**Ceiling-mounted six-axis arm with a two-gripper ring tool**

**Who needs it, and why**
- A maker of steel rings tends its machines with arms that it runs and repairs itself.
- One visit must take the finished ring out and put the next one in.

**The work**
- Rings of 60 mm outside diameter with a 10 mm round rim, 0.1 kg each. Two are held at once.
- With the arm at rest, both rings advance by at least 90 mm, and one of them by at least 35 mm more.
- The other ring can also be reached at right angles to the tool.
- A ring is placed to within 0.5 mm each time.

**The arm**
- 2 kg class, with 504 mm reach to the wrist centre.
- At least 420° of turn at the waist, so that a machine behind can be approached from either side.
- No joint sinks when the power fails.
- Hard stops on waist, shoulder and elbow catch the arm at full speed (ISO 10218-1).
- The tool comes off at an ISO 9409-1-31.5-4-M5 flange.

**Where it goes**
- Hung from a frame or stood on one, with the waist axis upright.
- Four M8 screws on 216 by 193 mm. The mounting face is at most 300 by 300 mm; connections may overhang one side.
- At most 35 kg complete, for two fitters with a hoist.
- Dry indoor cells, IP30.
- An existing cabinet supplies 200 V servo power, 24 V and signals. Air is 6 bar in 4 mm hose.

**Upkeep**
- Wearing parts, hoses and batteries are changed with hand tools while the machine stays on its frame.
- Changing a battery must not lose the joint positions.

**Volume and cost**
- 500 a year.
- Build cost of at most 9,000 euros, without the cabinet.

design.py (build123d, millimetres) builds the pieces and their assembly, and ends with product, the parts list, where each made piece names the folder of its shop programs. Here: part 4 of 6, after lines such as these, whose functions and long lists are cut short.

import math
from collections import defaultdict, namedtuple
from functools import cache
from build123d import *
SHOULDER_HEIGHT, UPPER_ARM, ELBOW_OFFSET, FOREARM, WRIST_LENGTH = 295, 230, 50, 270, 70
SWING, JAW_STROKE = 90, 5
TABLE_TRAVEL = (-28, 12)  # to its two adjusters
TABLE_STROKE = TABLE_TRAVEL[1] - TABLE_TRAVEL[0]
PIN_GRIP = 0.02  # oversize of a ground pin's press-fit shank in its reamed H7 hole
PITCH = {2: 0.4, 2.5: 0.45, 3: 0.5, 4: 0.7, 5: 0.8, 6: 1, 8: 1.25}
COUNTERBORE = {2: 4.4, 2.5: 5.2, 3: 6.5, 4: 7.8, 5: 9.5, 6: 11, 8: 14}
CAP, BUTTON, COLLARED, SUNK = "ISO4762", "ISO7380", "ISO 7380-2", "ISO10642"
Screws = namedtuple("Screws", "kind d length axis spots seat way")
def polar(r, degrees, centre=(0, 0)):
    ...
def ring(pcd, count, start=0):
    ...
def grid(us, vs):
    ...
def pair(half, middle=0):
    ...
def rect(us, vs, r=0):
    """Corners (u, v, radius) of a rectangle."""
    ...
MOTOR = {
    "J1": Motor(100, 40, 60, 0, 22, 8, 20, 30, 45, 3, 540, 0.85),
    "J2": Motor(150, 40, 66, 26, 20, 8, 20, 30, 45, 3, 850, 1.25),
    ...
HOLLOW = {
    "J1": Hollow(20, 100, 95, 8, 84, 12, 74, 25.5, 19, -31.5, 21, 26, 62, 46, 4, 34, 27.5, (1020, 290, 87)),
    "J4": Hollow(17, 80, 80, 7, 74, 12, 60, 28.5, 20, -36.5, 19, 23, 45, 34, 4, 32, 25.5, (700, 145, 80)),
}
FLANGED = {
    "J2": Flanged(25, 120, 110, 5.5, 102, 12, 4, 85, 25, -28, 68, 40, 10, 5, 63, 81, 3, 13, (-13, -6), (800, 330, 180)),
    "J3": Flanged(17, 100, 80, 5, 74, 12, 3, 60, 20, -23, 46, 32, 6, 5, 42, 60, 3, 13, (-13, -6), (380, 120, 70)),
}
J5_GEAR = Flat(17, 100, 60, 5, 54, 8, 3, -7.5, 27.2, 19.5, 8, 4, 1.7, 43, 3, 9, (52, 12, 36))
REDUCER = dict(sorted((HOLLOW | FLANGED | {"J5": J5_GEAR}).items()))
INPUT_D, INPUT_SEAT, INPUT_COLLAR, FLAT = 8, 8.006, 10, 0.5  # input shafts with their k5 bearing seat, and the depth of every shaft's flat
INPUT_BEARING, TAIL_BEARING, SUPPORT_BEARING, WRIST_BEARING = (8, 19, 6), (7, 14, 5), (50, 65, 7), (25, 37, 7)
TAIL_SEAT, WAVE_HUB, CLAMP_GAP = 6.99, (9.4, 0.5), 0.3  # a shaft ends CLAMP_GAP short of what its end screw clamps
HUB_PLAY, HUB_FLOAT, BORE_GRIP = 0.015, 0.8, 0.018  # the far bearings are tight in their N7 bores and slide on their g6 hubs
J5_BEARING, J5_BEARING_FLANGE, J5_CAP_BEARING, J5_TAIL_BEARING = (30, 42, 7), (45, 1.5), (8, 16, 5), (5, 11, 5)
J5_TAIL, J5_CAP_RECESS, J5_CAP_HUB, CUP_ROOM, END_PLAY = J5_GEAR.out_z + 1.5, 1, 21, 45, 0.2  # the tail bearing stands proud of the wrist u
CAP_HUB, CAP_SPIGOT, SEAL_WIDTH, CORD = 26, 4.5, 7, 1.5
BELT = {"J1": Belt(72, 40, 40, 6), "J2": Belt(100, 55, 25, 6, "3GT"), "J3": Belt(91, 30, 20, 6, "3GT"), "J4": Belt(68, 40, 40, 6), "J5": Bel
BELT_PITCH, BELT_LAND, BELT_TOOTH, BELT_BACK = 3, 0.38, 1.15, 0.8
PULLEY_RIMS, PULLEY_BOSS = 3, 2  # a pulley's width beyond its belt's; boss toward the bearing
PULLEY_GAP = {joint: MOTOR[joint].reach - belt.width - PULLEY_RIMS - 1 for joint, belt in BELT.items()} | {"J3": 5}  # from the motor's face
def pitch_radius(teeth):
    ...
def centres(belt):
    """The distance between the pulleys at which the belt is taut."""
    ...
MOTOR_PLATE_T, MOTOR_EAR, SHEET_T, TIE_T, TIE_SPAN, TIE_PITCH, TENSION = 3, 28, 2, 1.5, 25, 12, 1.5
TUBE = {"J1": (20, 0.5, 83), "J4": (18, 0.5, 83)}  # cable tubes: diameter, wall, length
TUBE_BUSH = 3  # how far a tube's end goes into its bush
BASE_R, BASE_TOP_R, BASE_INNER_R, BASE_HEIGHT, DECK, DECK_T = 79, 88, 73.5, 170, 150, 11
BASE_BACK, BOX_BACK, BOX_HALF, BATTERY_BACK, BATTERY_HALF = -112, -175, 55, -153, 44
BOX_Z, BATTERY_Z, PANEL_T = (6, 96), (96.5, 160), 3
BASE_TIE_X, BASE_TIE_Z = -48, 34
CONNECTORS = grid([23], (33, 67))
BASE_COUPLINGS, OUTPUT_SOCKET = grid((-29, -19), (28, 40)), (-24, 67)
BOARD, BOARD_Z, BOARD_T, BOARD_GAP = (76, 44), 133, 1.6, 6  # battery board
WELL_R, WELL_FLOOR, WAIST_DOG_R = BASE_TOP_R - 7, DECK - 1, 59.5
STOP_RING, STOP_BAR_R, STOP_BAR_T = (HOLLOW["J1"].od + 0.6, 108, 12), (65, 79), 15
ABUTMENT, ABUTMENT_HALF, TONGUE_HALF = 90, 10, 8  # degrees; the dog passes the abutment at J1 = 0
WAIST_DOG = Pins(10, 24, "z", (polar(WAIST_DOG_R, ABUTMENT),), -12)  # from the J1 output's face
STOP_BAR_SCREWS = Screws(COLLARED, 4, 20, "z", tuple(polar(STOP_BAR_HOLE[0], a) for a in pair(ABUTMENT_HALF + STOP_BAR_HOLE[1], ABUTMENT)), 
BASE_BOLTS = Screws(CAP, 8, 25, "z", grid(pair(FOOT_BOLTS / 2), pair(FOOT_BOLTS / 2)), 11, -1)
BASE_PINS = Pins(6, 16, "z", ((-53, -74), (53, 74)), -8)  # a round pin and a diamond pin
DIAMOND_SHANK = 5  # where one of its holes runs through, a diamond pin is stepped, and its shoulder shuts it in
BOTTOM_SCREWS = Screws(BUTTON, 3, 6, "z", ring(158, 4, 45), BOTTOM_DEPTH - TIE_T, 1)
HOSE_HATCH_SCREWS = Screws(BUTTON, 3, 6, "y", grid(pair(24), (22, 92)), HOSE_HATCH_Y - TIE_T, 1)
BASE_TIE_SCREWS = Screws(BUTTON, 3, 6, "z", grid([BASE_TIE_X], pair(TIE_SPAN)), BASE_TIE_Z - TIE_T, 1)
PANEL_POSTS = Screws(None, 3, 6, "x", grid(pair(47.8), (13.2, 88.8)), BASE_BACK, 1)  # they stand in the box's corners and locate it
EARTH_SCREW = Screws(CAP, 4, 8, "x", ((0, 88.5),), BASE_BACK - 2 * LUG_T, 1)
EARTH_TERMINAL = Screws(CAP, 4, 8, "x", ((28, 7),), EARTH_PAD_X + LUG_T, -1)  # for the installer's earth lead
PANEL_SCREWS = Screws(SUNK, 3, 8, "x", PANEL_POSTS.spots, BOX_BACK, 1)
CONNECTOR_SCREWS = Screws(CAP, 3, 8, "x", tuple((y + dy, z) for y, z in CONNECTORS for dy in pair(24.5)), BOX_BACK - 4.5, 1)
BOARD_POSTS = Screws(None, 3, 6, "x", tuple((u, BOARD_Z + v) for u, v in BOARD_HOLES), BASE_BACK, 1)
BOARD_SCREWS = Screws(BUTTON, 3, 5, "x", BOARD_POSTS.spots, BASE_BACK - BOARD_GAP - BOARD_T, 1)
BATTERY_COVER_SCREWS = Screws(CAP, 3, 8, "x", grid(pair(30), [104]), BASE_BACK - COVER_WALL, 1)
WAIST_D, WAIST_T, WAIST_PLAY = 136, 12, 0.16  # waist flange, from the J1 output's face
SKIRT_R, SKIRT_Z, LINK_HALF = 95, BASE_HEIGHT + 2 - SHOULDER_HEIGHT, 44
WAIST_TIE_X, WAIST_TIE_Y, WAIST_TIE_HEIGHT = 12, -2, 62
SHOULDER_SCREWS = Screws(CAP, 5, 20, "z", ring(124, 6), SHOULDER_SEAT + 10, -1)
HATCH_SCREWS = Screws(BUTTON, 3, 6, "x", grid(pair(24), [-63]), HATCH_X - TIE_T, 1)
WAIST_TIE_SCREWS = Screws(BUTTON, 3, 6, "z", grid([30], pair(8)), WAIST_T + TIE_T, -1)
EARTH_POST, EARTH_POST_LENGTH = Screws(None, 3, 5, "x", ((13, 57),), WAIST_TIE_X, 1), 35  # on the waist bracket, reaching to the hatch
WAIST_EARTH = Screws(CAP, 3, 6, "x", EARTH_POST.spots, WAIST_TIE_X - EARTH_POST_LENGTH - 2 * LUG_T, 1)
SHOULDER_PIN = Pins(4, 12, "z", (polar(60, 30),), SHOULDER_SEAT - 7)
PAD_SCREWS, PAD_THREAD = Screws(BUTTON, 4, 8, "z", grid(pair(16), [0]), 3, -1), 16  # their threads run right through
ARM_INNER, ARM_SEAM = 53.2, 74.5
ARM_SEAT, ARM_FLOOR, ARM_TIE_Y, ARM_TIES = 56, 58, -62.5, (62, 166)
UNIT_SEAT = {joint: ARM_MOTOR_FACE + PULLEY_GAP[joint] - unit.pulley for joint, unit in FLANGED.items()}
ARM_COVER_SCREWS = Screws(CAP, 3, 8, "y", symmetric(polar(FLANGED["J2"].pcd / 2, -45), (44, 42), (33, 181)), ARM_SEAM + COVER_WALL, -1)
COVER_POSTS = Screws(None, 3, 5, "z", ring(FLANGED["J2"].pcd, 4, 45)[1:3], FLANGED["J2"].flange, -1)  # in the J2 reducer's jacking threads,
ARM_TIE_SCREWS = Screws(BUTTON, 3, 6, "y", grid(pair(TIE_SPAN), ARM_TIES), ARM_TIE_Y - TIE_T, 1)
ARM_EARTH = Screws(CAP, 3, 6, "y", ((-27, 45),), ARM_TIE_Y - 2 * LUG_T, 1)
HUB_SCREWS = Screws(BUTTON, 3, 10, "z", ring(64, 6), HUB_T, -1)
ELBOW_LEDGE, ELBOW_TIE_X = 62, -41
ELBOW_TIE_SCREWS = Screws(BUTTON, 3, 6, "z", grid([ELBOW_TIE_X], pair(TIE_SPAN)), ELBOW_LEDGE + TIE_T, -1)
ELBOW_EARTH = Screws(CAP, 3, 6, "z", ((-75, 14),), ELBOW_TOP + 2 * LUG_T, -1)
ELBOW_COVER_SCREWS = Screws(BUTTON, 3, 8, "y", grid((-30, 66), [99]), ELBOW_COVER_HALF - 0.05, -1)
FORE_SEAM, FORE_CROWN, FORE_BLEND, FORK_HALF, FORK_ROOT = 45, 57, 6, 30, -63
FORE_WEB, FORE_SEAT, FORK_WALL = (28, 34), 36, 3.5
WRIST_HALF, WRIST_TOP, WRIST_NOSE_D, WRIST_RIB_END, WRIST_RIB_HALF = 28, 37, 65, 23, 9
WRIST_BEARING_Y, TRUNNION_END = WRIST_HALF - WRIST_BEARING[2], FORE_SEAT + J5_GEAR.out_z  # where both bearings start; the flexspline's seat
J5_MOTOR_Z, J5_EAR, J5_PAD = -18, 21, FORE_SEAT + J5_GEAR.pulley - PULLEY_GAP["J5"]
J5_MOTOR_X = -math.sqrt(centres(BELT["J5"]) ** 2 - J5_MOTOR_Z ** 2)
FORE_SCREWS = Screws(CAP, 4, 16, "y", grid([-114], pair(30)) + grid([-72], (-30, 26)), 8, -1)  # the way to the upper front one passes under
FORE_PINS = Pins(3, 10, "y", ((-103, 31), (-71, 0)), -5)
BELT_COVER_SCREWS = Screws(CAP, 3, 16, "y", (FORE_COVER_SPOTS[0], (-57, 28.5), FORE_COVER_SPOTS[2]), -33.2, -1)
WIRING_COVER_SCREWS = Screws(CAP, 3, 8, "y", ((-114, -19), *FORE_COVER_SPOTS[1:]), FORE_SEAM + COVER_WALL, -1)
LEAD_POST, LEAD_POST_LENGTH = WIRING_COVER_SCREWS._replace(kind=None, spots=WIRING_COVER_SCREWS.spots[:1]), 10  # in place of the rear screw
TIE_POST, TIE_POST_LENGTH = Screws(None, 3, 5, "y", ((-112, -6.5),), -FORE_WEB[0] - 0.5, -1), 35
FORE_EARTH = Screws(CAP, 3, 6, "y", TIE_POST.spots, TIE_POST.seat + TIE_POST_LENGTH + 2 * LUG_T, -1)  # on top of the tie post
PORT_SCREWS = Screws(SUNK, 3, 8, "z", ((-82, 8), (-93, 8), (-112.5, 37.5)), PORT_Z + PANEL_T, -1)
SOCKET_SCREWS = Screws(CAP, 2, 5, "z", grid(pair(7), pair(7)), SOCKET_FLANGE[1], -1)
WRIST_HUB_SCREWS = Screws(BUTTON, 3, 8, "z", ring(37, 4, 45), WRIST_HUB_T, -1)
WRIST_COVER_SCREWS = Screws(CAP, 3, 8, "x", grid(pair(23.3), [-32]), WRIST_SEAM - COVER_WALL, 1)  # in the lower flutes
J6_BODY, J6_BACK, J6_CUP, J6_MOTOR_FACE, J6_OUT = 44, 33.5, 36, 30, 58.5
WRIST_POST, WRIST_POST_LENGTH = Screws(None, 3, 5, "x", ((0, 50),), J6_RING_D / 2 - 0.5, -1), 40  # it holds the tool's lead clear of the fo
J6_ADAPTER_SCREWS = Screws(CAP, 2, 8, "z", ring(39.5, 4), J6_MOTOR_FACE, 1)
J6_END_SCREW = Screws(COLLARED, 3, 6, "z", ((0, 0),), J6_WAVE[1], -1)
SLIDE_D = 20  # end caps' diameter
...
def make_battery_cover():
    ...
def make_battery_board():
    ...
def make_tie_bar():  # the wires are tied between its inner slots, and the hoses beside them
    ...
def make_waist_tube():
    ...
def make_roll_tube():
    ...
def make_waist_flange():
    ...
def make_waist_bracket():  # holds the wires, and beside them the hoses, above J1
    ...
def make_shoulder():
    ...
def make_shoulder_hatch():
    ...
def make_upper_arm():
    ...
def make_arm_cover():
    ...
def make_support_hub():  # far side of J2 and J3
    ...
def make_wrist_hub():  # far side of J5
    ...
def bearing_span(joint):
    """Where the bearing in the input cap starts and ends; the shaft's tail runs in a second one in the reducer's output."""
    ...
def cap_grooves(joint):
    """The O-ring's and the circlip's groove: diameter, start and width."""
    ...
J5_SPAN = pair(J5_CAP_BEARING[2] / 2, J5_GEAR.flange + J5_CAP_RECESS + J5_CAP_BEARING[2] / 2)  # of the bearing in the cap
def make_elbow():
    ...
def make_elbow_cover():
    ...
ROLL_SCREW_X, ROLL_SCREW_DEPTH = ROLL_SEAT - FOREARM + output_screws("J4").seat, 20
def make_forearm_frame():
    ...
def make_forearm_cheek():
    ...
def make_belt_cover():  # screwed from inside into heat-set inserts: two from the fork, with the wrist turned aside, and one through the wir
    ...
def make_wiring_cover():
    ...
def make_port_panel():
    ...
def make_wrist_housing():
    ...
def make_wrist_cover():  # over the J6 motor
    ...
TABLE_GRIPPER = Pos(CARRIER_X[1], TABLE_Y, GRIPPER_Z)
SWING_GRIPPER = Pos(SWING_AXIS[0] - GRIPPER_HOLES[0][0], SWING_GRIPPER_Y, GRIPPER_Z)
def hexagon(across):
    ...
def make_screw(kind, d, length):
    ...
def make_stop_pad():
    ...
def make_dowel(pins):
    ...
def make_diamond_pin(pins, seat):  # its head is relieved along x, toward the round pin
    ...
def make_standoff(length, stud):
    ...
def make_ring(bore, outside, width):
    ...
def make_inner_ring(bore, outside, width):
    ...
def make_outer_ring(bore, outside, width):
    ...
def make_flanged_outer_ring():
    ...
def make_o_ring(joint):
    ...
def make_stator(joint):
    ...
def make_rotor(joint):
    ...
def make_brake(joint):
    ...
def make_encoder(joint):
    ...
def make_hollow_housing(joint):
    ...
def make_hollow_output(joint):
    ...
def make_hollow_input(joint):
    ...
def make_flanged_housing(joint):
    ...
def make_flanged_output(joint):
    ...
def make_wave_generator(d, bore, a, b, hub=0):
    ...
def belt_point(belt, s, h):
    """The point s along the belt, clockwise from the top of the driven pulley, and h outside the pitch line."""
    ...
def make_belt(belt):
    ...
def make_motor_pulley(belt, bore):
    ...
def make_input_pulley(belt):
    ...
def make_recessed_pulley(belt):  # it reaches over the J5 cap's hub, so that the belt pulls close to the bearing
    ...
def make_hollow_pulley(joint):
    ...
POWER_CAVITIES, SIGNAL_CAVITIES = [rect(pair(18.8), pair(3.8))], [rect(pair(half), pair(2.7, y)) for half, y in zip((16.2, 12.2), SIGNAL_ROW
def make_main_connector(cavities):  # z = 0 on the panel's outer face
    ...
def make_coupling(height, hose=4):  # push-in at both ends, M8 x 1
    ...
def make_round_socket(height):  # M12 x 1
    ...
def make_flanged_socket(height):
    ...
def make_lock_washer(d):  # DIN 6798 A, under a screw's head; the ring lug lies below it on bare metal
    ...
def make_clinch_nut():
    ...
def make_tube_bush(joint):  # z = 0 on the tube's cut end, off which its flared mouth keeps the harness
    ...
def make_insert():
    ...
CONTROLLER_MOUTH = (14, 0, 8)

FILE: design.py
def make_speed_controller():  # M5 elbow with a lock nut and a knob
    reach, *branch = CONTROLLER_MOUTH
    with BuildPart() as valve:
        turned([(0, -3.5), (5, -3.5), (5, 0), (8, 0), (8, 1.5), (9.6, 1.5), (9.6, 13.5), (3, 13.5), (3, 23.5), (7, 23.5, 0.4), (7, 27.5, 0.4), (0, 27.5)])
        boss("z", hexagon(10), 13.5, 17)
        boss("z", hexagon(8), 17.5, 20)
        turned([(0, 0), (9.4, 0), (9.4, reach - 2), (6, reach - 2), (6, reach - 1), (8.5, reach - 1), (8.5, reach), (0, reach)], Pos(0, *branch) * ALONG_X)
        holes("x", [branch], TOOL_HOSE, 5, reach)
        holes("x", [branch], 2, 0, 5)
        holes("z", CENTRE, 2.2, -3.5, 9.5)
    return valve.part


def make_valve_terminal():
    back, front = VALVE_X
    with BuildPart() as valves:
        boss("x", rect(pair(VALVE_HALF, VALVE_Y), (FLOOR_TOP, VALVE_BASE), 1), back, front)
        for y, _ in VALVE_OUTLETS[::2]:
            boss("x", rect(pair(3.5, y), (VALVE_BASE, VALVE_TOP)), back, front)
        boss("z", VALVE_FOOT, VALVE_SUPPLY[1] - 3.5, FLOOR_TOP)
        holes("x", VALVE_OUTLETS, TOOL_HOSE, back, back + 8)
        for port, d in ((VALVE_SUPPLY, TOOL_HOSE), (VALVE_EXHAUST, 4)):
            holes("x", [port], d, *pair(10, VALVE_FOOT[0][0]))
        holes("z", VALVE_SCREWS.spots, 3, FLOOR_TOP, FLOOR_TOP + 7)
    return valves.part


def make_io_module():
    with BuildPart() as module:
        boss("z", rect(VALVE_X, pair(IO_HALF, -VALVE_Y), 2), FLOOR_TOP, IO_TOP)
        holes("z", IO_SCREWS.spots, 3, FLOOR_TOP, FLOOR_TOP + 7)
    return module.part


def clip_eye(d):
    return d / 2 + CLIP_REACH, d / 2 + CLIP_WALL


def make_clip(d):
    with BuildPart() as clip:
        boss("x", rect((-4, clip_eye(d)[0]), (0, CLIP_SCREW.seat)), *pair(CLIP_WIDTH / 2))
        posts("x", [clip_eye(d)], d + 2 * CLIP_WALL, *pair(CLIP_WIDTH / 2))
        holes("x", [clip_eye(d)], d, *pair(CLIP_WIDTH / 2))
        cleared(CLIP_SCREW, 0)
    return clip.part


def make_nut(d, across, height):
    with BuildPart() as nut:
        boss("z", hexagon(across), 0, height)
        holes("z", CENTRE, d, 0, height)
    return nut.part


def make_floating_joint():
    with BuildPart() as joint:
        turned([(0, 6), (16, 6, 0.5), (16, 16, 1), (6, 16), (6, 33, 0.5), (0, 33)])
        boss("z", hexagon(14), 0, 6)
        holes("z", CENTRE, 6, 0, 9)
    return joint.part


COLLAR_SCREWS = Screws(CAP, 4, 12, "y", ((12, COLLAR[1] / 2),), 4, -1)


def make_collar():
    with BuildPart() as collar:
        add(make_ring(ROD_D - ROD_PLAY, *COLLAR))
        pocket("z", rect((0, COLLAR[0]), pair(0.6)), 0, COLLAR[1])
        cleared(COLLAR_SCREWS, 0, COLLAR[0])
        tapped(COLLAR_SCREWS, 0, -COLLAR[0])
    return collar.part


SWING_REACH = math.dist(TRUNNION, CRANK_PIN)
SWING_STROKE = math.dist(TRUNNION, polar(CRANK_R, CRANK_ANGLE + SWING, SWING_AXIS)) - SWING_REACH
SWING_BARREL_D, SWING_BARREL, SWING_PORTS = 23, (-77, -13), (-5, -68)  # the front port looks along x, the rear one along y
BAND_Z, BAND_WIDTH, BAND_T, BAND_EAR, BAND_NUT = (-28, -50), 8, 0.4, (1, 3.2), 5.2
BAND_SCREW = Screws(BUTTON, 3, 10, "y", ((20, 0),), -BAND_EAR[1], 1)
REED, REED_X = (-18, 5), (SWING_BARREL_D / 2 + BAND_T, 15.5)  # a switch from the middle of its band, and from the barrel's axis
SWING_PISTON, SWING_PISTON_T = -50.5, 8  # its back while the gripper is straight; its magnet runs from one switch to the other
EYE_SHANK, EYE_THREAD = -27, -12


def make_swing_cylinder():  # z = 0 on the trunnions, which lie along y
    half, (back, front), r, (front_port, rear_port) = TRUNNION_FACE, SWING_BARREL, SWING_BARREL_D / 2, SWING_PORTS
    with BuildPart() as body:
        turned([(0, back + 1.5), (11, back + 1.5), (11, back), (2 * r, back, 0.5), (2 * r, front, 0.4), (2 * half, front), (2 * half, 8), (12, 8), (12, 16), (0, 16)])
        boss("z", rect(pair(half), pair(half), 5), -10, 7)
        spare = (SWING_CYLINDER_STROKE - SWING_STROKE) / 2
        holes("z", CENTRE, 16, SWING_PISTON - spare, SWING_PISTON + SWING_PISTON_T + SWING_STROKE + spare)
        holes("z", CENTRE, 5.1, SWING_PISTON, 16)
        for spot in ring(17.5, 4, 45):
            seat(3, back, back + 4, Pos(*spot))
        holes("x", [(0, front_port)], 5, 6, r)
        holes("y", [(0, rear_port)], 5, 6, r)
        for side in (-1, 1):
            pocket("y", rect(pair(r), (back, rear_port + 7)), side * half, side * r)  # port flats
            holes("y", CENTRE, 4, side * 4.5, side * half)
        holes("y", [(0, rear_port)], 7.5, -half, 1 - half)  # the spare port and its plug
        posts("y", [(0, rear_port)], 6.5, -half - 0.5, 1 - half)
        pocket("y", [(u, rear_port + v) for u, v in hexagon(3)], -r, 2 - half)
    return body.part


def make_switch_band():  # a steel strap round barrel and switch, drawn tight by a screw through its two ears
    half, top, (x, _) = BAND_WIDTH / 2, REED_X[1], BAND_SCREW.spots[0]
    with BuildPart() as band:
        posts("z", CENTRE, SWING_BARREL_D + 2 * BAND_T, -half, half)
        boss("z", ((9, -7), (top + 1.5, -4, 1), (top + 1.5, 4, 1), (9, 7)), -half, half)
        boss("y", ((top, -half), (x + 3, -half, 2.5), (x + 3, half, 2.5), (top, half)), *pair(BAND_EAR[1]))
        boss("y", rect(pair(2.5, x), pair(2.5)), BAND_EAR[1], BAND_NUT)  # square nut
        holes("z", CENTRE, SWING_BARREL_D, -half, half)
        pocket("z", rect(REED_X, pair(2.2)), -half, half)
        pocket("z", rect((0, x + 3), pair(BAND_EAR[0])), -half, half)
        cleared(BAND_SCREW, 0)
        tapped(BAND_SCREW, BAND_EAR[0], BAND_NUT)
    return band.part


def make_reed_switch():
    with BuildPart() as switch:
        boss("z", rect(REED_X, pair(2.2), 0.8), *REED)
        boss("x", rect(pair(1), pair(1.5, REED[0] + 5), 0.5), REED_X[1], REED_X[1] + 0.4)  # lamp
    return switch.part


def make_rod_eye():  # z = 0 at the eye
    with BuildPart() as eye:
        turned([(0, EYE_SHANK), (9.5, EYE_SHANK, 0.5), (9.5, -13, 0.8), (7.5, -13), (7.5, -9), (0, -9)])
        boss("y", ((-5.5, -10, 1.5), (5.5, -10, 1.5), (5.5, 5.5, 5.5), (-5.5, 5.5, 5.5)), -4, 4)
        posts("y", CENTRE, 9, -4.9, 0)
        holes("y", CENTRE, 5, -5, 5)
        holes("z", CENTRE, 5, EYE_SHANK, EYE_THREAD)
    return eye.part


def make_sensor():  # its head sees the rod eye's shank, 2 mm off, while the gripper is straight
    (back, front), (left, right), low, top = SENSOR_X, SENSOR_Y, BRACKET_TOP, SENSOR_SCREWS.seat + 1
    with BuildPart() as sensor:
        boss("y", ((back, low), (front, low), (front, top - 1), (front - 1, top), (back + 1, top), (back, top - 1)), left, right)
        chamfer(sensor.faces().sort_by(Axis.Y)[0].edges(), 0.5)
        pocket("z", rect((back + 2.5, front), (left + 1.5, right - 8.5)), SENSOR_SCREWS.seat, top)
        posts("y", [SENSOR_HEAD], 5.5, right, right + SENSOR_HEAD_LENGTH)
        posts("z", [(front - 4, SENSOR_LEAD[1])], 3, top, top + 0.8)  # lamp
        gland = Pos(0, *SENSOR_LEAD[1:]) * ALONG_X
        extrude(gland * outline("z", hexagon(6.5), front - 1), amount=4)
        turned([(0, front), (5, front), (4, SENSOR_LEAD[0]), (0, SENSOR_LEAD[0])], gland)
        cleared(SENSOR_SCREWS, low)
    return sensor.part


TABLE_BODY_X, TABLE_BODY_TOP, TABLE_SIDE, TABLE_RODS = (234, 333), 104, TABLE_PLATE_Y[1], grid(pair(14, TABLE_Y), [95])
TABLE_FLANKS, TABLE_RAIL_HALF, TABLE_RAIL_TOP, CARRIAGE_LOW, CARRIAGE_X = pair(CARRIER_HALF, TABLE_Y), 15, 111, 107, (264, 365)
ADJUSTER_T, ADJUSTER_Z, ADJUSTER_TOP, ADJUSTER_D, ADJUSTER_LENGTH = 10, 110, 117, 8, 31
DOG_X, REAR_ADJUSTER_Y = (288, 308), TABLE_FLANKS[0] + 7
REAR_ADJUSTER_SCREWS = Screws(CAP, 3, 12, "x", tuple((TABLE_FLANKS[0] + y, z) for y, z in ((4.5, 87.5), (4.5, 96), (22, 87.5))), TABLE_BODY_X[0] - 5.7, 1)
FRONT_ADJUSTER_SCREWS = Screws(CAP, 3, 10, "y", grid([TABLE_BODY_X[1] - ADJUSTER_T / 2], (88, 96)), TABLE_FLANKS[0] - 5.5, 1)
DOG_SCREWS = Screws(CAP, 3, 12, "y", grid(pair(4.5, sum(DOG_X) / 2), [111.5]), TABLE_FLANKS[0] - 6.5, 1)


def make_slide_table_body():
    (back, front), (left, right) = TABLE_BODY_X, TABLE_FLANKS
    with BuildPart() as body:
        boss("x", rect((left, right), (TABLE_BASE, TABLE_BODY_TOP), 0.5), back, front)
        boss("x", rect(pair(TABLE_RAIL_HALF, TABLE_Y), (TABLE_BODY_TOP - 2, TABLE_RAIL_TOP), 1), back, front)  # the guide runs the whole length
        holes("x", grid(pair(TABLE_RAIL_HALF + 0.4, TABLE_Y), [108.5]), 2.4, back, front)  # ball tracks
        pocket("x", rect((left, left + 4.5), (TABLE_BODY_TOP - 3.5, TABLE_BODY_TOP)), back, front)
        pocket("x", rect((left, left + 0.6), (TABLE_BODY_TOP - 6, TABLE_BODY_TOP)), back, front)
        for z in (91, 100):  # switch grooves
            pocket("x", rect((right - 3, right), pair(1.6, z)), back, TABLE_SWITCHES[0][0] - 8)
        for x, z in TABLE_SWITCHES:
            boss("y", rect(pair(8, x), pair(2, z)), right, right + 2)
        holes("y", grid((253, 313), [92.5]), 4, left, left + 4)  # spare ports
        posts("y", TABLE_PORTS, 10, right, TABLE_SIDE)
        holes("y", TABLE_PORTS, 5, TABLE_SIDE - 5, TABLE_SIDE)
        holes("x", TABLE_RODS[1:], 11, back, back + 1)  # end cap
        holes("x", [(REAR_ADJUSTER_Y, ADJUSTER_Z)], ADJUSTER_D + 1, back, back + 3)
        tapped(REAR_ADJUSTER_SCREWS, back)
        tapped(FRONT_ADJUSTER_SCREWS, left)
        holes("x", TABLE_RODS, 12, front - 18 - TABLE_STROKE, front - 10)
        holes("x", TABLE_RODS, 6.1, front - 10, front)
        cleared(TABLE_SCREWS, TABLE_BASE, TABLE_RAIL_TOP)
    return body.part


def adjuster_screw(y, tip, nut):
    """A stop screw with a urethane tip and a key socket, and its lock nut, which stands on the face at nut."""
    at, start = frame((tip, y, ADJUSTER_Z), (nut - tip, 0, 0), (0, 0, 1)), abs(nut - tip)
    turned([(0, 0), (5.5, 0, 0.4), (5.5, 1.5), (ADJUSTER_D, 1.5), (ADJUSTER_D, ADJUSTER_LENGTH, 0.6), (0, ADJUSTER_LENGTH)], at)
    extrude(at * outline("z", hexagon(10), start), amount=3)
    extrude(at * outline("z", hexagon(4), ADJUSTER_LENGTH - 3), amount=3, mode=Mode.SUBTRACT)


def adjuster_head(left, right):
    """The upper corners of an adjuster's bracket."""
    return (right, ADJUSTER_TOP - 3), (right - 3, ADJUSTER_TOP), (left + 3.5, ADJUSTER_TOP), (left, ADJUSTER_TOP - 4.5)


def make_rear_adjuster():  # on the body's rear face; the carriage's end meets it
    back, left, low = TABLE_BODY_X[0], TABLE_FLANKS[0], TABLE_BASE + 0.5
    face = back - ADJUSTER_T + 1
    with BuildPart() as bracket:
        boss("x", ((left, low), (left + 27, low), (left + 27, 93), (left + 14, 103), *adjuster_head(left, left + 14)), face, back)
        adjuster_screw(REAR_ADJUSTER_Y, CARRIAGE_X[0] + TABLE_TRAVEL[0], face)
        cleared(REAR_ADJUSTER_SCREWS, back, face)
    return bracket.part


def make_front_adjuster():  # on the body's flank; the dog meets it
    front, right, low = TABLE_BODY_X[1], TABLE_FLANKS[0], TABLE_BASE + 0.5
    left = right - 11.5
    with BuildPart() as bracket:
        boss("x", ((left + 2, low), (right, low), (right, 98), (right - 0.5, 98), *adjuster_head(left, right - 0.5), (left, 106), (left + 2, 102)), front - ADJUSTER_T, front)
        adjuster_screw(right - 6, DOG_X[1] + TABLE_TRAVEL[1], front)
        cleared(FRONT_ADJUSTER_SCREWS, right, left)
    return bracket.part


def make_table_dog():
    right, low, top = TABLE_FLANKS[0], CARRIAGE_LOW - 1, TABLE_TOP - 1.5
    left = right - ADJUSTER_T
    with BuildPart() as dog:
        boss("x", ((left, low), (right, low), (right, top), (left + 2, top), (left, top - 2)), *DOG_X)
        cleared(DOG_SCREWS, right, left)
    return dog.part


def make_slide_table_carriage():
    (back, plate), (left, right), piston = CARRIAGE_X, TABLE_FLANKS, TABLE_BODY_X[1] - 10 - TABLE_TRAVEL[1]
    with BuildPart() as table:
        boss("x", rect((left, right), (CARRIAGE_LOW, TABLE_TOP), 0.5), back, CARRIER_LEG)
        pocket("x", rect(pair(TABLE_RAIL_HALF + 0.05, TABLE_Y), (TABLE_BODY_TOP, TABLE_RAIL_TOP + 2), 1.5), back, plate)
        for y, half, depth in ((left, 4, 0.5), (TABLE_Y, 5.5, 1.5), (right, 4, 0.5)):  # reliefs leave two lands on top
            pocket("x", rect(pair(half, y), pair(depth, TABLE_TOP)), back, CARRIER_X[0] + 10)
        holes("y", grid((271, 279), [114]), 3, left, left + 5)  # spare threads for the dog
        tapped(DOG_SCREWS, left)
        boss("x", rect((left, right), (90, TABLE_TOP), 0.5), plate, CARRIER_LEG)
        posts("x", TABLE_RODS, 6, piston, plate)
        posts("x", TABLE_RODS, 11.9, piston - 8, piston)
        holes("z", TABLE_SCREWS.spots[1:], COUNTERBORE[5], TABLE_BODY_TOP, TABLE_TOP)
        holes("z", CARRIER_SCREWS.spots + CARRIER_PIN.spots + grid([285], pair(11, TABLE_Y)), 4, TABLE_TOP - 7, TABLE_TOP)
    return table.part


GUIDE_END, PINION_R = GRIPPER_BODY[0] + 9, 3


def make_gripper_body():
    length, width, height = GRIPPER_BODY
    with BuildPart() as body:
        boss("x", rect(pair(width / 2), pair(height / 2), 1), 0, length)
        boss("x", rect(pair(28), pair(height / 2 - 0.5)), length, GUIDE_END)
        pocket("x", rect(pair(24), pair(6.05)), length + 1.95, GUIDE_END)
        holes("x", CENTRE, 22, 0, 2)
        holes("x", CENTRE, 2 * PINION_R, length - 8, GUIDE_END)
        for side in (-1, 1):  # switch grooves, ports and spare threads
            pocket("x", rect(pair(3, side * width / 2), pair(2.5)), 0, length)
            pocket("x", rect(pair(1.5, side * 8), pair(2, height / 2)), 0, length)
            holes("y", ((38, -8), (40, 8)), 5, side * (width / 2 - 5), side * width / 2)
            pocket("x", rect(pair(8, side * width / 2), pair(5)), length - 16, length)  # opens the groove's end
            holes("z", [(50, side * 14)], 5, height / 2 - 6, height / 2)
            pocket("z", rect(pair(2, 15), pair(5, side * 8)), height / 2 - 4, height / 2)
            holes("x", [(side * 16, -side * 7)], 4, 0, 6)
        holes("z", GRIPPER_PORTS, TOOL_HOSE, -height / 2, 6 - height / 2)  # push-in ports
        for xs in ((0, GRIPPER_SWITCH[0] - 3), (GRIPPER_SWITCH[0] + 21, length)):  # a switch fills the middle of the lower groove
            pocket("x", rect(pair(2), pair(4, -height / 2)), *xs)
        cleared(GRIPPER_BODY_SCREWS, -height / 2, height / 2)
        holes("x", GRIPPER_BACK_SCREWS.spots, 4, 0, 9)
    return body.part


def make_gripper_jaw():
    with BuildPart() as jaw:
        boss("x", rect((8, 24), pair(6)), GRIPPER_BODY[0] + 4.2, GUIDE_END + 1)
        boss("x", rect((-6, 24), (PINION_R, 6)), GRIPPER_BODY[0] + 2, GRIPPER_BODY[0] + 4.2)  # rack
        boss("x", rect((10, FINGER_ROOT), pair(5)), GUIDE_END + 1, 91)
        holes("y", FINGER_SCREWS.spots, 4, 10, FINGER_ROOT)
    return jaw.part


def make_gripper_pinion():
    with BuildPart() as pinion:
        posts("x", CENTRE, 2 * PINION_R - 0.1, GRIPPER_BODY[0] - 8, GRIPPER_BODY[0] + 4.1)
    return pinion.part


# ================================================================ parts list
PIECES, COUNT, BODIES = {}, defaultdict(int), defaultdict(list, base=[])
CAST, BAR, HARD_BAR, SHEET, STEEL_SHEET, PLASTIC, SHAFT_STEEL = "aluminium A356", "aluminium 6061-T6", "aluminium 7075-T6", "aluminium 5052-H32", "steel DC01", "PC-ABS", "steel C45"
GOLD, GOLD_PLASTIC, ZINC, BLUE, GREEN, TEAL, PALE = "#e8b85e paint", "#e8b85e plastic", "zinc steel", "#2525d8 paint", "#22d822 paint", "#10a878 paint", "#c9c8b8 paint"


def made(material, finish):
    return {"material": material, "finish": finish}


def bought(name, material, finish, grams, *threads, **more):
    return {"bought": name, "material": material, "finish": finish, "grams": grams, "threads": sum(threads, []), **more}


def threads(axis, spots, d, a, b, pitch=None, male=False):
    return [{"male": male, "d": d, "pitch": pitch or PITCH[d], "from": list(point(axis, u, v, a)), "to": list(point(axis, u, v, b))} for u, v in spots]


def threads_for(screws, face):
    """The blind threads that these screws go into."""
    return threads(screws.axis, screws.spots, screws.d, face, thread_end(screws))


def fit(name, shape, entry, **places):
    """Lists a piece, and gives its copies; places holds, for each body, a place or a list of them."""
    PIECES[name] = entry if "bought" in entry else {"folder": name.lower().replace(" ", "_"), **entry}
    copies = []
    for body, spots in places.items():
        for place in spots if isinstance(spots, list) else [spots]:
            COUNT[name] += 1
            BODIES[body].append(f"{name}-{COUNT[name]}")
            copies.append(place * shape)
    return copies


def fasten(name, screws, finish=None, **frames):
    places = {body: [p for f in (at if isinstance(at, list) else [at]) for p in screw_places(screws, f)] for body, at in frames.items()}
    entry = {"bought": f"{screws.kind} M{screws.d}x{screws.length}", **({"finish": finish} if finish else {})}
    if screws.kind == COLLARED:
        entry = bought(f"flanged button head screw {entry['bought']}", "steel", "blackened steel", round(0.005 * screws.d ** 2 * (screws.length + 8), 1), threads("z", CENTRE, screws.d, 0, -screws.length, male=True))
    return fit(name, make_screw(*screws[:3]), entry, **places)


def dowel(name, pins, kind=None, **frames):
    places = {body: [at * frame(point(pins.axis, u, v, pins.start), WAY[pins.axis]) for u, v in pins.spots] for body, at in frames.items()}
    return fit(name, make_dowel(pins), kind or {"bought": f"ISO2338 {pins.d}x{pins.length}"}, **places)


def diamond_pin(name, pins, seat, way=1, **frames):
    """The second pin of a pair, pressed into a seat of that diameter; its head points the way of that sign."""
    first, second = (point(pins.axis, u, v, pins.start + pins.length * (way < 0)) for u, v in pins.spots)
    entry = bought(f"diamond locating pin {pins.d} x {pins.length}, shank {seat}, hardened", "bearing steel", "ground steel", round(0.005 * pins.d ** 2 * pins.length, 1))
    return fit(name, make_diamond_pin(pins, seat), entry, **{body: at * frame(second, WAY[pins.axis] * way, first - second) for body, at in frames.items()})


def standoff(name, studs, length, **frames):
    entry = bought(f"hexagon standoff M3 x {length}, male and female", "steel", ZINC, round(0.2 * length, 1), threads("z", CENTRE, 3, 0, -studs.length, male=True), threads("z", CENTRE, 3, length, max(length - 7, 1)))
    return fit(name, make_standoff(length, studs.length), entry, **{body: screw_places(studs, at) for body, at in frames.items()})


CARRIER = {"J1": ("base", BASE), "J2": ("arm", ARM), "J3": ("arm", ARM), "J4": ("elbow", ELBOW), "J5": ("forearm", FORE), "J6": ("wrist", WRIST)}
DRIVEN = {"J1": ("shoulder", SHOULDER), "J2": ("shoulder", SHOULDER), "J3": ("elbow", ELBOW), "J4": ("forearm", FORE), "J5": ("wrist", WRIST)}
J6_AXIS, FLANGE = WRIST * ALONG_X, TOOL * Pos(-WRIST_LENGTH, 0, 0) * ALONG_X


def seat_of(joint):
    return CARRIER[joint][1] * SEAT[joint]


def belt_plane(joint):
    """Where both pulleys start."""
    return seat_of(joint) * Pos(0, 0, pulley_screws(joint).seat if joint in HOLLOW else REDUCER[joint].pulley)


def mesh_turns(joint):
    """How far the driven and the motor's pulley are turned to mesh with the belt."""
    belt = BELT[joint]
    x1, y1 = belt_point(belt, -BELT_PITCH / 2, 0)
    x2, y2 = belt_point(belt, (centres(belt) // BELT_PITCH + 1.5) * BELT_PITCH, 0)
    return Rot(Z=math.degrees(math.atan2(y1, x1))), Rot(Z=math.degrees(math.atan2(y2, x2 - centres(belt))))


def motor_shaft(joint):
    if joint == "J6":
        return J6_AXIS * Pos(0, 0, J6_MOTOR_FACE)
    return belt_plane(joint) * Pos(centres(BELT[joint]), 0, -PULLEY_GAP[joint]) * mesh_turns(joint)[1]


def motor_face(joint):
    if joint == "J5":
        return FORE * frame((J5_MOTOR_X, -J5_PAD, J5_MOTOR_Z), (0, -1, 0), (1, 0, 0))
    return motor_shaft(joint) if joint == "J6" else belt_plane(joint) * Pos(centres(BELT[joint]), 0, -PULLEY_GAP[joint])


def motor_part(joint, part):
    motor, body = MOTOR[joint], CARRIER[joint][0]
    name = f"AC servo motor 200 V {motor.watts} W, {motor.frame} mm frame, 7000 rpm at most, 17-bit absolute encoder" + (", 24 V spring brake" if motor.brake else "")
    if part == "screw":
        return fasten(f"{joint} motor screw", motor_screws(joint), **{body: motor_face(joint)})
    make, finish, share = {"stator": (make_stator, "black paint", 0.52 if motor.brake else 0.72), "rotor": (make_rotor, "bright steel", 0.2),
                           "brake": (make_brake, "grey steel", 0.2), "encoder": (make_encoder, "dark grey plastic", 0.08)}[part]
    tapping = threads("z", motor_screws(joint).spots, motor.screw, 0, -7.5) if part == "stator" else []
    if (joint, part) == ("J6", "rotor"):
        tapping = threads("z", CENTRE, J6_END_SCREW.d, motor.reach, motor.reach - 7)
    place = {f"{joint} rotor": motor_shaft(joint)} if part == "rotor" else {body: motor_face(joint)}
    return fit(f"{joint} motor {part}", make(joint), bought(name, "steel and aluminium", finish, round(share * motor.grams), tapping), **place)


def reducer_part(joint, part):
    hollow = joint in HOLLOW
    unit, out = REDUCER[joint], output_screws(joint)
    name = f"strain wave reducer, high-torque {'hollow' if hollow else 'open hat'} unit {unit.size}, {unit.ratio} to 1, with crossed roller bearing"
    fixed, driven = {CARRIER[joint][0]: seat_of(joint)}, {DRIVEN[joint][0]: DRIVEN[joint][1] * OUTPUT_SEAT[joint]}
    turning, label = {f"{joint} input": seat_of(joint) * mesh_turns(joint)[0]}, f"{joint} {part}"
    if part == "reducer screw":
        return fasten(label, reducer_screws(joint), **fixed)
    if part == "output screw":
        return fasten(label, out, **driven)
    if part == "pulley screw":
        return fasten(label, pulley_screws(joint), **turning)
    if part == "cap screw":
        return fasten(label, cap_screws(joint), **fixed)
    if part == "dowel":
        return dowel("Output dowel", output_pin(joint), **driven)
    if part == "end screws":
        return [copy for screw in end_screws(joint) for copy in fasten("Shaft end screw", screw, **turning)]
    if part == "reducer":
        tapping = [] if hollow else threads("z", cap_screws(joint).spots, 3, unit.flange, unit.flange - 7)
        tapping += threads("z", COVER_POSTS.spots, COVER_POSTS.d, unit.flange, 0) * (joint == "J2")
        return fit(label, (make_hollow_housing if hollow else make_flanged_housing)(joint), bought(name, "alloy steel", "grey steel", unit.grams[0], tapping), **fixed)
    if part == "reducer output":
        tapping = threads("z", out.spots, out.d, unit.out_z, unit.out_z - 6.5 if hollow else unit.wave[0] - 0.7)
        return fit(label, (make_hollow_output if hollow else make_flanged_output)(joint), bought(name, "bearing steel", "bright steel", unit.grams[1], tapping), **driven)
    tapping = threads("z", pulley_screws(joint).spots, 3, unit.in_z, unit.in_z + 4.5) if hollow else []
    shape = make_hollow_input(joint) if hollow else make_wave_generator(unit.cup - 0.6, INPUT_D, *unit.wave, WAVE_HUB[1])
    return fit(label, shape, bought(name, "alloy steel", "bright steel", unit.grams[2], tapping), **turning)


def pulley_place(joint, driven):
    return belt_plane(joint) * mesh_turns(joint)[0] if driven else motor_shaft(joint) * Pos(0, 0, PULLEY_GAP[joint])

def belt_part(joint, part):
    belt, label, driven = BELT[joint], f"{joint} {part}", part == "input pulley"
    if part == "belt":
        entry = bought(f"timing belt {belt.profile}, {BELT_PITCH} mm pitch, {belt.width} wide, endless, {belt.teeth * BELT_PITCH} long, {belt.teeth} teeth", "rubber", "black rubber", 3, flexible=True)
        return fit(label, make_belt(belt), entry, **{CARRIER[joint][0]: belt_plane(joint) * Pos(0, 0, PULLEY_RIMS / 2)})
    teeth, place = belt.driven if driven else belt.driver, {f"{joint} {'input' if driven else 'rotor'}": pulley_place(joint, driven)}
    name, grams = f"timing pulley {belt.profile}, {teeth} teeth, {belt.width} mm belt, one flange", round(0.016 * teeth ** 2)
    if driven and joint in HOLLOW:
        return fit(label, make_hollow_pulley(joint), bought(f"{name}, bore {HOLLOW[joint].bore}, six holes", "aluminium 6061", "aluminium", grams), **place)
    if driven and joint == "J5":
        return fit(label, make_recessed_pulley(belt), bought(f"{name}, D-bore {INPUT_D}, recessed", "aluminium 6061", "aluminium", 12), **place)
    if driven:
        return fit(label, make_input_pulley(belt), bought(f"{name}, D-bore {INPUT_D}, with boss", "aluminium 6061", "aluminium", grams), **place)
    bore = MOTOR[joint].shaft
    tapping = threads("x", [(0, (belt.width + PULLEY_RIMS) / 2)], 3, bore / 2 - FLAT, pitch_radius(teeth) - 1.7)
    return fit(label, make_motor_pulley(belt, bore), bought(f"{name}, D-bore {bore}", "aluminium 6061", "aluminium", grams, tapping), **place)


def set_screw_place(joint):
    return pulley_place(joint, False) * Pos(MOTOR[joint].shaft / 2 - FLAT + 4, 0, (BELT[joint].width + PULLEY_RIMS) / 2) * ALONG_X


def tail_place(joint):
    return seat_of(joint) * Pos(0, 0, end_screws(joint)[0].seat)


def tube_ends(joint):
    return [TUBE_TOPS[joint], TUBE_TOPS[joint] * Pos(0, 0, -TUBE[joint][2]) * FLIP]


def in_caps(height, turning=False, joints=tuple(FLANGED)):
    """Places on the input shafts' axes, measured from the start of the caps' bearings."""
    places = defaultdict(list)
    for joint in joints:
        places[f"{joint} input" if turning else CARRIER[joint][0]].append(seat_of(joint) * Pos(0, 0, bearing_span(joint)[0] + height))
    return places


def o_ring(joint):
    d, start, width = cap_grooves(joint)[0]
    return fit(f"{joint} O-ring", make_o_ring(joint), {"bought": f"ORING {d - 0.1:g}x{CORD}"}, **{CARRIER[joint][0]: seat_of(joint) * Pos(0, 0, start + width / 2)})


def gripper_jaws(which):
    entry = bought(GRIPPER, "stainless steel", "bright steel", 22, threads("y", FINGER_SCREWS.spots, 4, FINGER_ROOT, 10))
    return fit(f"Gripper {which}", make_gripper_jaw(), entry, **{f"{gripper} {which}": JAWS[f"{gripper} {which}"] for gripper in STATIONS})


def cable_clip(name):
    clip = CLIPS[name]
    return fit(name, make_clip(clip.d), bought(f"nylon P-clip for a {clip.d} mm bundle, M3", "PA6", "black plastic", round(0.25 + 0.04 * clip.d, 1)), **{clip.body: clip.link * clip.at})


def on_panel(spots):
    return [BASE * frame((BOX_BACK, y, z), (-1, 0, 0), (0, 1, 0)) for y, z in spots]


def on_guides(*xs):
    return [TOOL * Pos(x, y, z) * ALONG_X for y, z in GUIDES for x in xs]


FLIP = Rot(X=180)
TUBE_TOPS = {"J1": WAIST * Pos(0, 0, WAIST_T + TUBE_BUSH), "J4": FORE * Pos(ROLL_SCREW_X + TUBE_BUSH, 0, 0) * ALONG_X}
STOP_RING_SEAT, STOP_BARS = (BASE * Pos(0, 0, z) * Rot(Z=ABUTMENT) for z in (DECK, WELL_FLOOR + STOP_BAR_T / 2))
STOP_PADS = {DRIVEN[joint][0]: [DRIVEN[joint][1] * place for place in places] for joint, places in PAD_SEATS.items()}
J5_INPUT, J5_OUTPUT = seat_of("J5") * mesh_turns("J5")[0], WRIST * OUTPUT_SEAT["J5"]
J5_SUPPORT, J5_CAP_SUPPORT, J5_TAIL_SUPPORT = (seat_of("J5") * Pos(0, 0, z) for z in (WRIST_BEARING_Y - FORE_SEAT, J5_SPAN[0], J5_TAIL - J5_TAIL_BEARING[2]))
LINK_EARTHS = {"shoulder": (WAIST_EARTH, WAIST), "arm": (ARM_EARTH, ARM), "elbow": (ELBOW_EARTH, ELBOW), "forearm": (FORE_EARTH, FORE)}
SWING_STOPS = [TOOL * frame((SWING_AXIS[0], *SWING_STOP), (side, 0, 0), (0, 1, 0)) for side in (-1, 1)]
SUPPORTS = [ARM * place * Pos(0, 0, LINK_HALF - ARM_SEAT - SUPPORT_BEARING[2]) for place in HUB_SEATS]
WRIST_SUPPORT = FORE * along_y() * Pos(0, 0, WRIST_HALF - WRIST_BEARING[2])
SWING_SHAFT = TOOL * frame((SWING_AXIS[0], 0, SWING_AXIS[1]), (0, 1, 0), (0, 0, 1))
SWING_LINE = Vector(CRANK_PIN[0] - TRUNNION[0], 0, CRANK_PIN[1] - TRUNNION[1])
SWING_CYLINDER = TOOL * frame(point("y", *TRUNNION, SWING_CYLINDER_Y), SWING_LINE, WAY["y"].cross(SWING_LINE))
SLIDE_CYLINDER = TOOL * Pos(HOUSING_X[1], 0, GUIDE_Z) * ALONG_X
STATIONS, GRIPPERS = ("swing", "table"), (TOOL * SWING_GRIPPER, TOOL * TABLE_GRIPPER)
FLOW_CONTROLS = {
    "tool": [SLIDE_CYLINDER * frame((0, SLIDE_D / 2, z), (0, 1, 0), (0, 0, -1)) for z in SLIDE_PORTS],
    "barrel": [SWING_CYLINDER * frame((0, TRUNNION_FACE, SWING_PORTS[1]), (0, 1, 0), (0, 0, 1))],
    "slide": [TOOL * frame((x, TABLE_SIDE, z), (0, 1, 0), (0, 0, -1)) for x, z in TABLE_PORTS],
}
SPEED_CONTROLLER = SWING_CYLINDER * frame((TRUNNION_FACE, 0, SWING_PORTS[0]), (1, 0, 0), (0, *polar(1, -25)))
SWITCH_BANDS = [SWING_CYLINDER * Pos(0, 0, z) * Rot(Y=turn) for z, turn in zip(BAND_Z, (0, 180))]
JAWS = {"swing jaw": GRIPPERS[0], "swing counter jaw": GRIPPERS[0] * FLIP, "table jaw": GRIPPERS[1], "table counter jaw": GRIPPERS[1] * FLIP}
J5_SET = f"strain wave gear set, flat cup type {J5_GEAR.size}, {J5_GEAR.ratio} to 1, 60 x 12.5"
FLANGED_BEARING = "flanged deep groove ball bearing F6806-2RS, 30 x 42 x 7, 3.6 kN"
J6_UNIT = "strain wave reducer, flat ring unit 14, 50 to 1, with crossed roller bearing"
J6_THREADS = threads("z", J6_ADAPTER_SCREWS.spots, J6_ADAPTER_SCREWS.d, J6_BACK, J6_BACK + 6), threads_for(WRIST_POST, WRIST_POST.seat)
THIN_BEARING = "deep groove ball bearing 6810, 50 x 65 x 7, 6.1 kN"
MAIN_CYLINDER = "round air cylinder 16 x 100 with two reed switches, 121 N at 6 bar"
SHORT_CYLINDER = "trunnion air cylinder 16 x 20 with magnetic piston, 121 N at 6 bar"
BAND_SWITCH = "two-wire reed switch with lamp, in its mounting band, 24 V"
SLIDE_TABLE = "air slide table, twin cylinder 12 x 40 with stroke adjusters and two reed switches, 135 N at 6 bar"
GRIPPER = "parallel gripper, air cylinder 20 with rack and pinion and a reed switch, 10 mm stroke, 42 N"
VALVES = "valve terminal, five 5/2 double-solenoid valves 7 x 78 on a bar manifold with silenced exhaust, 24 V 3.5 W"
IO_MODULE = "remote I/O module, IO-Link, 12 inputs and 12 outputs, 24 V"
FINE = "AWG28 flex PTFE"
COUPLING_THREAD, SOCKET_THREAD = threads("z", CENTRE, 8, 0, -PANEL_T, 1, True), threads("z", CENTRE, 12, 0, -PANEL_T, 1, True)

if __name__ == "__main__":
    assembly = Compound(children=[
        *fit("Mounting plate", make_mounting_plate(), made("mild steel S235", "white paint"), base=BASE),  # Mounting plate
        *fit("Base", make_base(), made(CAST, GOLD), base=BASE),  # Base
        *fasten("Base bolt", BASE_BOLTS, base=BASE),  # Base bolt
        *dowel("Base dowel", BASE_PINS._replace(spots=BASE_PINS.spots[:1]), base=BASE),  # Base dowel
        *diamond_pin("Base diamond pin", BASE_PINS, DIAMOND_SHANK, base=BASE),  # Base diamond pin
        *fit("Bottom cover", make_bottom_cover(), made(STEEL_SHEET, ZINC), base=BASE),  # Bottom cover
        *fasten("Bottom cover screw", BOTTOM_SCREWS, base=BASE),  # Bottom cover screw
        *fit("Hose hatch", make_hose_hatch(), made(STEEL_SHEET, GOLD), base=BASE),  # Hose hatch
        *fasten("Hose hatch screw", HOSE_HATCH_SCREWS, base=BASE),  # Hose hatch screw
        *fit("Connector box", make_connector_box(), made(PLASTIC, "white plastic"), base=BASE),  # Connector box
        *standoff("Panel post", PANEL_POSTS, BASE_BACK - BOX_BACK - PANEL_T, base=BASE),  # Panel post
        *fit("Connector panel", make_connector_panel(), made(SHEET, "aluminium"), base=BASE),  # Connector panel
        *fasten("Panel screw", PANEL_SCREWS, base=BASE),  # Panel screw
        *fit("Power connector", make_main_connector(POWER_CAVITIES), bought("panel connector 24-pole, 600 V 5 A, key A", "PBT", GOLD_PLASTIC, 35), base=on_panel(CONNECTORS[:1])),  # Power connector
        *fit("Signal connector", make_main_connector(SIGNAL_CAVITIES), bought("panel connector 52-pole, 60 V 1 A, key B", "PBT", GOLD_PLASTIC, 35), base=on_panel(CONNECTORS[1:])),  # Signal connector
        *fasten("Connector screw", CONNECTOR_SCREWS, base=BASE),  # Connector screw
        *fit("Base air coupling", make_coupling(3), bought("push-in bulkhead union 4 mm, flush", "brass", "nickel", 4, COUPLING_THREAD), base=on_panel(BASE_COUPLINGS)),  # Base air coupling
        *fit("Hand output socket", make_round_socket(3), bought("round panel socket 5-pole, 24 V 1 A, flush", "brass", "nickel", 8, SOCKET_THREAD), base=on_panel([OUTPUT_SOCKET])),  # Hand output socket
        *standoff("Board post", BOARD_POSTS, BOARD_GAP, base=BASE),  # Board post
        *fit("Battery board", make_battery_board(), made("FR4", "green"), base=BASE * frame((BASE_BACK - BOARD_GAP, 0, BOARD_Z), (-1, 0, 0), (0, -1, 0))),  # Battery board
        *fasten("Board screw", BOARD_SCREWS, base=BASE),  # Board screw
        *[copy for screw in (EARTH_SCREW, EARTH_TERMINAL) for copy in fasten("Earth screw", screw, base=BASE)],  # Earth screw
        *fit("Earth lock washer", make_lock_washer(4), bought("DIN 6798 A serrated lock washer M4", "spring steel", ZINC, 0.2),
             base=screw_places(EARTH_SCREW, BASE) + screw_places(EARTH_TERMINAL, BASE)),  # Earth lock washer
        *[copy for body, (screw, at) in LINK_EARTHS.items() for copy in fasten("Link earth screw", screw, **{body: at})],  # Link earth screw
        *fit("Link earth lock washer", make_lock_washer(3), bought("DIN 6798 A serrated lock washer M3", "spring steel", ZINC, 0.1),
             **{body: screw_places(*earth) for body, earth in LINK_EARTHS.items()}),  # Link earth lock washer
        *fit("Earth nut", make_clinch_nut(), {"bought": "CLINCH M3"}, shoulder=WAIST * Pos(WAIST_TIE_X + TIE_T, *WAIST_EARTH.spots[0]) * ALONG_X),  # Earth nut
        *standoff("Earth post", EARTH_POST, EARTH_POST_LENGTH, shoulder=WAIST),  # Earth post
        *fit("Stop ring", make_stop_ring(), made("structural steel S355", ZINC), **{"stop ring": STOP_RING_SEAT}),  # Stop ring
        *fit("Stop bar", make_stop_bar(), made("rubber", "black rubber"), base=[STOP_BARS, STOP_BARS * FLIP]),  # Stop bar
        *fasten("Stop bar screw", STOP_BAR_SCREWS, base=BASE),  # Stop bar screw
        *dowel("Waist dog", WAIST_DOG._replace(d=WAIST_DOG.d + PIN_GRIP), bought("hardened straight pin 10 p6 x 24", "bearing steel", "ground steel", 15), shoulder=WAIST),  # Waist dog
        *fit("Stop pad", make_stop_pad(), bought("urethane bumper 50 x 25 x 12, 70 Shore A, two counterbored holes", "polyurethane rubber", "black rubber", 17), **STOP_PADS),  # Stop pad
        *fasten("Stop pad screw", PAD_SCREWS, **STOP_PADS),  # Stop pad screw
        *fit("Battery cover", make_battery_cover(), made(PLASTIC, "white plastic"), base=BASE),  # Battery cover
        *fasten("Battery cover screw", BATTERY_COVER_SCREWS, base=BASE),  # Battery cover screw
        *fit("Waist flange", make_waist_flange(), made(BAR, "aluminium"), shoulder=WAIST),  # Waist flange
        *fit("Waist tube", make_waist_tube(), made("stainless steel 304", "stainless steel"), shoulder=TUBE_TOPS["J1"]),  # Waist tube
        *fit("Waist grommet", make_tube_bush("J1"), bought("cable bush for a 20 mm tube's end", "PA66", "black plastic", 1), shoulder=tube_ends("J1")),  # Waist grommet
        *fit("Waist bracket", make_waist_bracket(), made(STEEL_SHEET, ZINC), shoulder=WAIST),  # Waist bracket
        *fasten("Waist bracket screw", WAIST_TIE_SCREWS, shoulder=WAIST),  # Waist bracket screw
        *fit("Shoulder", make_shoulder(), made(CAST, GOLD), shoulder=SHOULDER),  # Shoulder
        *fasten("Shoulder bolt", SHOULDER_SCREWS, shoulder=SHOULDER),  # Shoulder bolt
        *dowel("Shoulder dowel", SHOULDER_PIN, shoulder=SHOULDER),  # Shoulder dowel
        *fit("Shoulder hatch", make_shoulder_hatch(), made(STEEL_SHEET, GOLD), shoulder=SHOULDER),  # Shoulder hatch
        *fasten("Hatch screw", HATCH_SCREWS, shoulder=SHOULDER),  # Hatch screw
        *fit("Upper arm", make_upper_arm(), made(CAST, GOLD), arm=ARM),  # Upper arm
        *fit("Arm cover", make_arm_cover(), made(PLASTIC, GOLD_PLASTIC), arm=[ARM, ARM * Rot(Z=180)]),  # Arm cover
        *fasten("Arm cover screw", ARM_COVER_SCREWS, arm=[ARM, ARM * Rot(Z=180)]),  # Arm cover screw
        *standoff("Cover post", COVER_POSTS, round(ARM_SEAM - UNIT_SEAT["J2"] - COVER_POSTS.seat), arm=seat_of("J2")),  # Cover post
        *fit("Support hub", make_support_hub(), made(BAR, "aluminium"), arm=[ARM * place for place in HUB_SEATS]),  # Support hub
        *fasten("Support hub screw", HUB_SCREWS, arm=[ARM * place for place in HUB_SEATS]),  # Support hub screw
        *fit("Support bearing outer ring", make_outer_ring(*SUPPORT_BEARING), bought(THIN_BEARING, "bearing steel", "ground steel", 30), shoulder=SUPPORTS[0], elbow=SUPPORTS[1]),  # Support bearing outer ring
        *fit("Support bearing inner ring", make_inner_ring(*SUPPORT_BEARING), bought(THIN_BEARING, "bearing steel", "ground steel", 21), arm=SUPPORTS),  # Support bearing inner ring
        *fit("Elbow", make_elbow(), made(CAST, GOLD), elbow=ELBOW),  # Elbow
        *fit("Elbow cover", make_elbow_cover(), made(PLASTIC, GOLD_PLASTIC), elbow=ELBOW),  # Elbow cover
        *fasten("Elbow cover screw", ELBOW_COVER_SCREWS, elbow=ELBOW),  # Elbow cover screw
        *fasten("Elbow cover screw", opposite(ELBOW_COVER_SCREWS), elbow=ELBOW),  # Elbow cover screw
        *fit("Forearm frame", make_forearm_frame(), made(CAST, GOLD), forearm=FORE),  # Forearm frame
        *fit("Roll tube", make_roll_tube(), made("stainless steel 304", "stainless steel"), forearm=TUBE_TOPS["J4"]),  # Roll tube
        *fit("Roll grommet", make_tube_bush("J4"), bought("cable bush for an 18 mm tube's end", "PA66", "black plastic", 0.5), forearm=tube_ends("J4")),  # Roll grommet
        *fit("Forearm cheek", make_forearm_cheek(), made(CAST, "#e8a87a paint"), forearm=FORE),  # Forearm cheek
        *fasten("Forearm screw", FORE_SCREWS, forearm=FORE),  # Forearm screw
        *dowel("Forearm dowel", FORE_PINS._replace(spots=FORE_PINS.spots[:1]), forearm=FORE),  # Forearm dowel
        *diamond_pin("Forearm diamond pin", FORE_PINS, FORE_PINS.d, forearm=FORE),  # Forearm diamond pin
        *standoff("Tie post", TIE_POST, TIE_POST_LENGTH, forearm=FORE),  # Tie post
        *fit("Belt cover", make_belt_cover(), made(PLASTIC, GOLD_PLASTIC), forearm=FORE),  # Belt cover
        *fit("Belt cover insert", make_insert(), {"bought": "INSERT M3x4"}, forearm=[FORE * Pos(x, -FORE_SEAM, z) * along_y() for x, z in BELT_COVER_SCREWS.spots]),  # Belt cover insert
        *fasten("Belt cover screw", BELT_COVER_SCREWS, forearm=FORE),  # Belt cover screw
        *fit("Wiring cover", make_wiring_cover(), made(PLASTIC, GOLD_PLASTIC), forearm=FORE),  # Wiring cover
        *fasten("Wiring cover screw", WIRING_COVER_SCREWS._replace(spots=WIRING_COVER_SCREWS.spots[1:]), forearm=FORE),  # Wiring cover screw
        *standoff("Lead post", LEAD_POST, LEAD_POST_LENGTH, forearm=FORE),  # Lead post
        *fit("Port panel", make_port_panel(), made(SHEET, "#e8a87a paint"), forearm=FORE),  # Port panel
        *fasten("Port panel screw", PORT_SCREWS, forearm=FORE),  # Port panel screw
        *fit("Hand air coupling", make_coupling(7), bought("push-in bulkhead union 4 mm", "brass", "black plastic", 5, COUPLING_THREAD), forearm=AIR_PORTS[:-1]),  # Hand air coupling
        *fit("Tool air coupling", make_coupling(7, TOOL_HOSE), bought("push-in bulkhead union, 4 to 3 mm", "brass", "black plastic", 5, COUPLING_THREAD), forearm=AIR_PORTS[-1]),  # Tool air coupling
        *fit("Hand input socket", make_flanged_socket(11), bought("round socket 6-pole with square flange, 24 V 1 A", "brass", "brass", 14), forearm=FORE * SOCKET_SEAT),  # Hand input socket
        *fasten("Hand socket screw", SOCKET_SCREWS, forearm=FORE * SOCKET_SEAT),  # Hand socket screw
        *fit("Wrist housing", make_wrist_housing(), made(CAST, "#9a9ca8 paint"), wrist=WRIST),  # Wrist housing
        *fit("Wrist cover", make_wrist_cover(), made(PLASTIC, GOLD_PLASTIC), wrist=WRIST),  # Wrist cover
        *fasten("Wrist cover screw", WRIST_COVER_SCREWS, wrist=WRIST),  # Wrist cover screw
        *fit("Wrist hub", make_wrist_hub(), made(BAR, "aluminium"), forearm=FORE * WRIST_HUB_SEAT),  # Wrist hub
        *fasten("Wrist hub screw", WRIST_HUB_SCREWS, forearm=FORE * WRIST_HUB_SEAT),  # Wrist hub screw
        *fit("Wrist bearing outer ring", make_outer_ring(*WRIST_BEARING), {"bought": "BEARING 6805"}, wrist=WRIST_SUPPORT),  # Wrist bearing outer ring
        *fit("Wrist bearing inner ring", make_inner_ring(*WRIST_BEARING), {"bought": "BEARING 6805"}, forearm=WRIST_SUPPORT),  # Wrist bearing inner ring
        *fit("Wrist shim", make_ring(WRIST_BEARING[0], WRIST_BEARING[0] + 3, HUB_FLOAT), bought("shim ring 25 x 28 x 0.8, picked to take up the wrist's end play", "spring steel", "bright steel", 0.8),
             forearm=WRIST_SUPPORT * Pos(0, 0, WRIST_BEARING[2])),  # Wrist shim
        *fit("J5 bearing outer ring", make_flanged_outer_ring(), bought(FLANGED_BEARING, "bearing steel", "ground steel", 18), forearm=J5_SUPPORT),  # J5 bearing outer ring
        *fit("J5 bearing inner ring", make_inner_ring(*J5_BEARING), bought(FLANGED_BEARING, "bearing steel", "ground steel", 10), wrist=J5_SUPPORT),  # J5 bearing inner ring
        *fit("Tie bar", make_tie_bar(), made(STEEL_SHEET, ZINC), base=BASE * Pos(BASE_TIE_X, 0, BASE_TIE_SCREWS.seat) * Rot(Z=90),
             arm=[ARM * frame((0, ARM_TIE_Y, z), (0, -1, 0), (1, 0, 0)) for z in ARM_TIES], elbow=ELBOW * Pos(ELBOW_TIE_X, 0, ELBOW_LEDGE) * Rot(Z=90)),  # Tie bar

        *fasten("Base tie screw", BASE_TIE_SCREWS, base=BASE),  # Base tie screw
        *fasten("Arm tie screw", ARM_TIE_SCREWS, arm=ARM),  # Arm tie screw
        *fasten("Elbow tie screw", ELBOW_TIE_SCREWS, elbow=ELBOW),  # Elbow tie screw
        *motor_part("J1", "stator"),  # J1 motor stator
        *motor_part("J1", "rotor"),  # J1 motor rotor
        *motor_part("J1", "encoder"),  # J1 motor encoder
        *motor_part("J1", "screw"),  # J1 motor screw
        *belt_part("J1", "motor pulley"),  # J1 motor pulley
        *belt_part("J1", "belt"),  # J1 belt
        *belt_part("J1", "input pulley"),  # J1 input pulley
        *reducer_part("J1", "pulley screw"),  # J1 pulley screw
        *reducer_part("J1", "wave generator"),  # J1 wave generator
        *reducer_part("J1", "reducer"),  # J1 reducer
        *reducer_part("J1", "reducer screw"),  # J1 reducer screw
        *reducer_part("J1", "reducer output"),  # J1 reducer output
        *reducer_part("J1", "output screw"),  # J1 output screw
        *motor_part("J2", "stator"),  # J2 motor stator
        *motor_part("J2", "rotor"),  # J2 motor rotor
        *motor_part("J2", "brake"),  # J2 motor brake
        *motor_part("J2", "encoder"),  # J2 motor encoder
        *motor_part("J2", "screw"),  # J2 motor screw
        *belt_part("J2", "motor pulley"),  # J2 motor pulley
        *belt_part("J2", "belt"),  # J2 belt
        *belt_part("J2", "input pulley"),  # J2 input pulley
        *reducer_part("J2", "wave generator"),  # J2 wave generator
        *reducer_part("J2", "reducer"),  # J2 reducer
        *reducer_part("J2", "reducer screw"),  # J2 reducer screw
        *reducer_part("J2", "cap screw"),  # J2 cap screw
        *reducer_part("J2", "reducer output"),  # J2 reducer output
        *reducer_part("J2", "output screw"),  # J2 output screw
        *motor_part("J3", "stator"),  # J3 motor stator
        *motor_part("J3", "rotor"),  # J3 motor rotor
        *motor_part("J3", "brake"),  # J3 motor brake
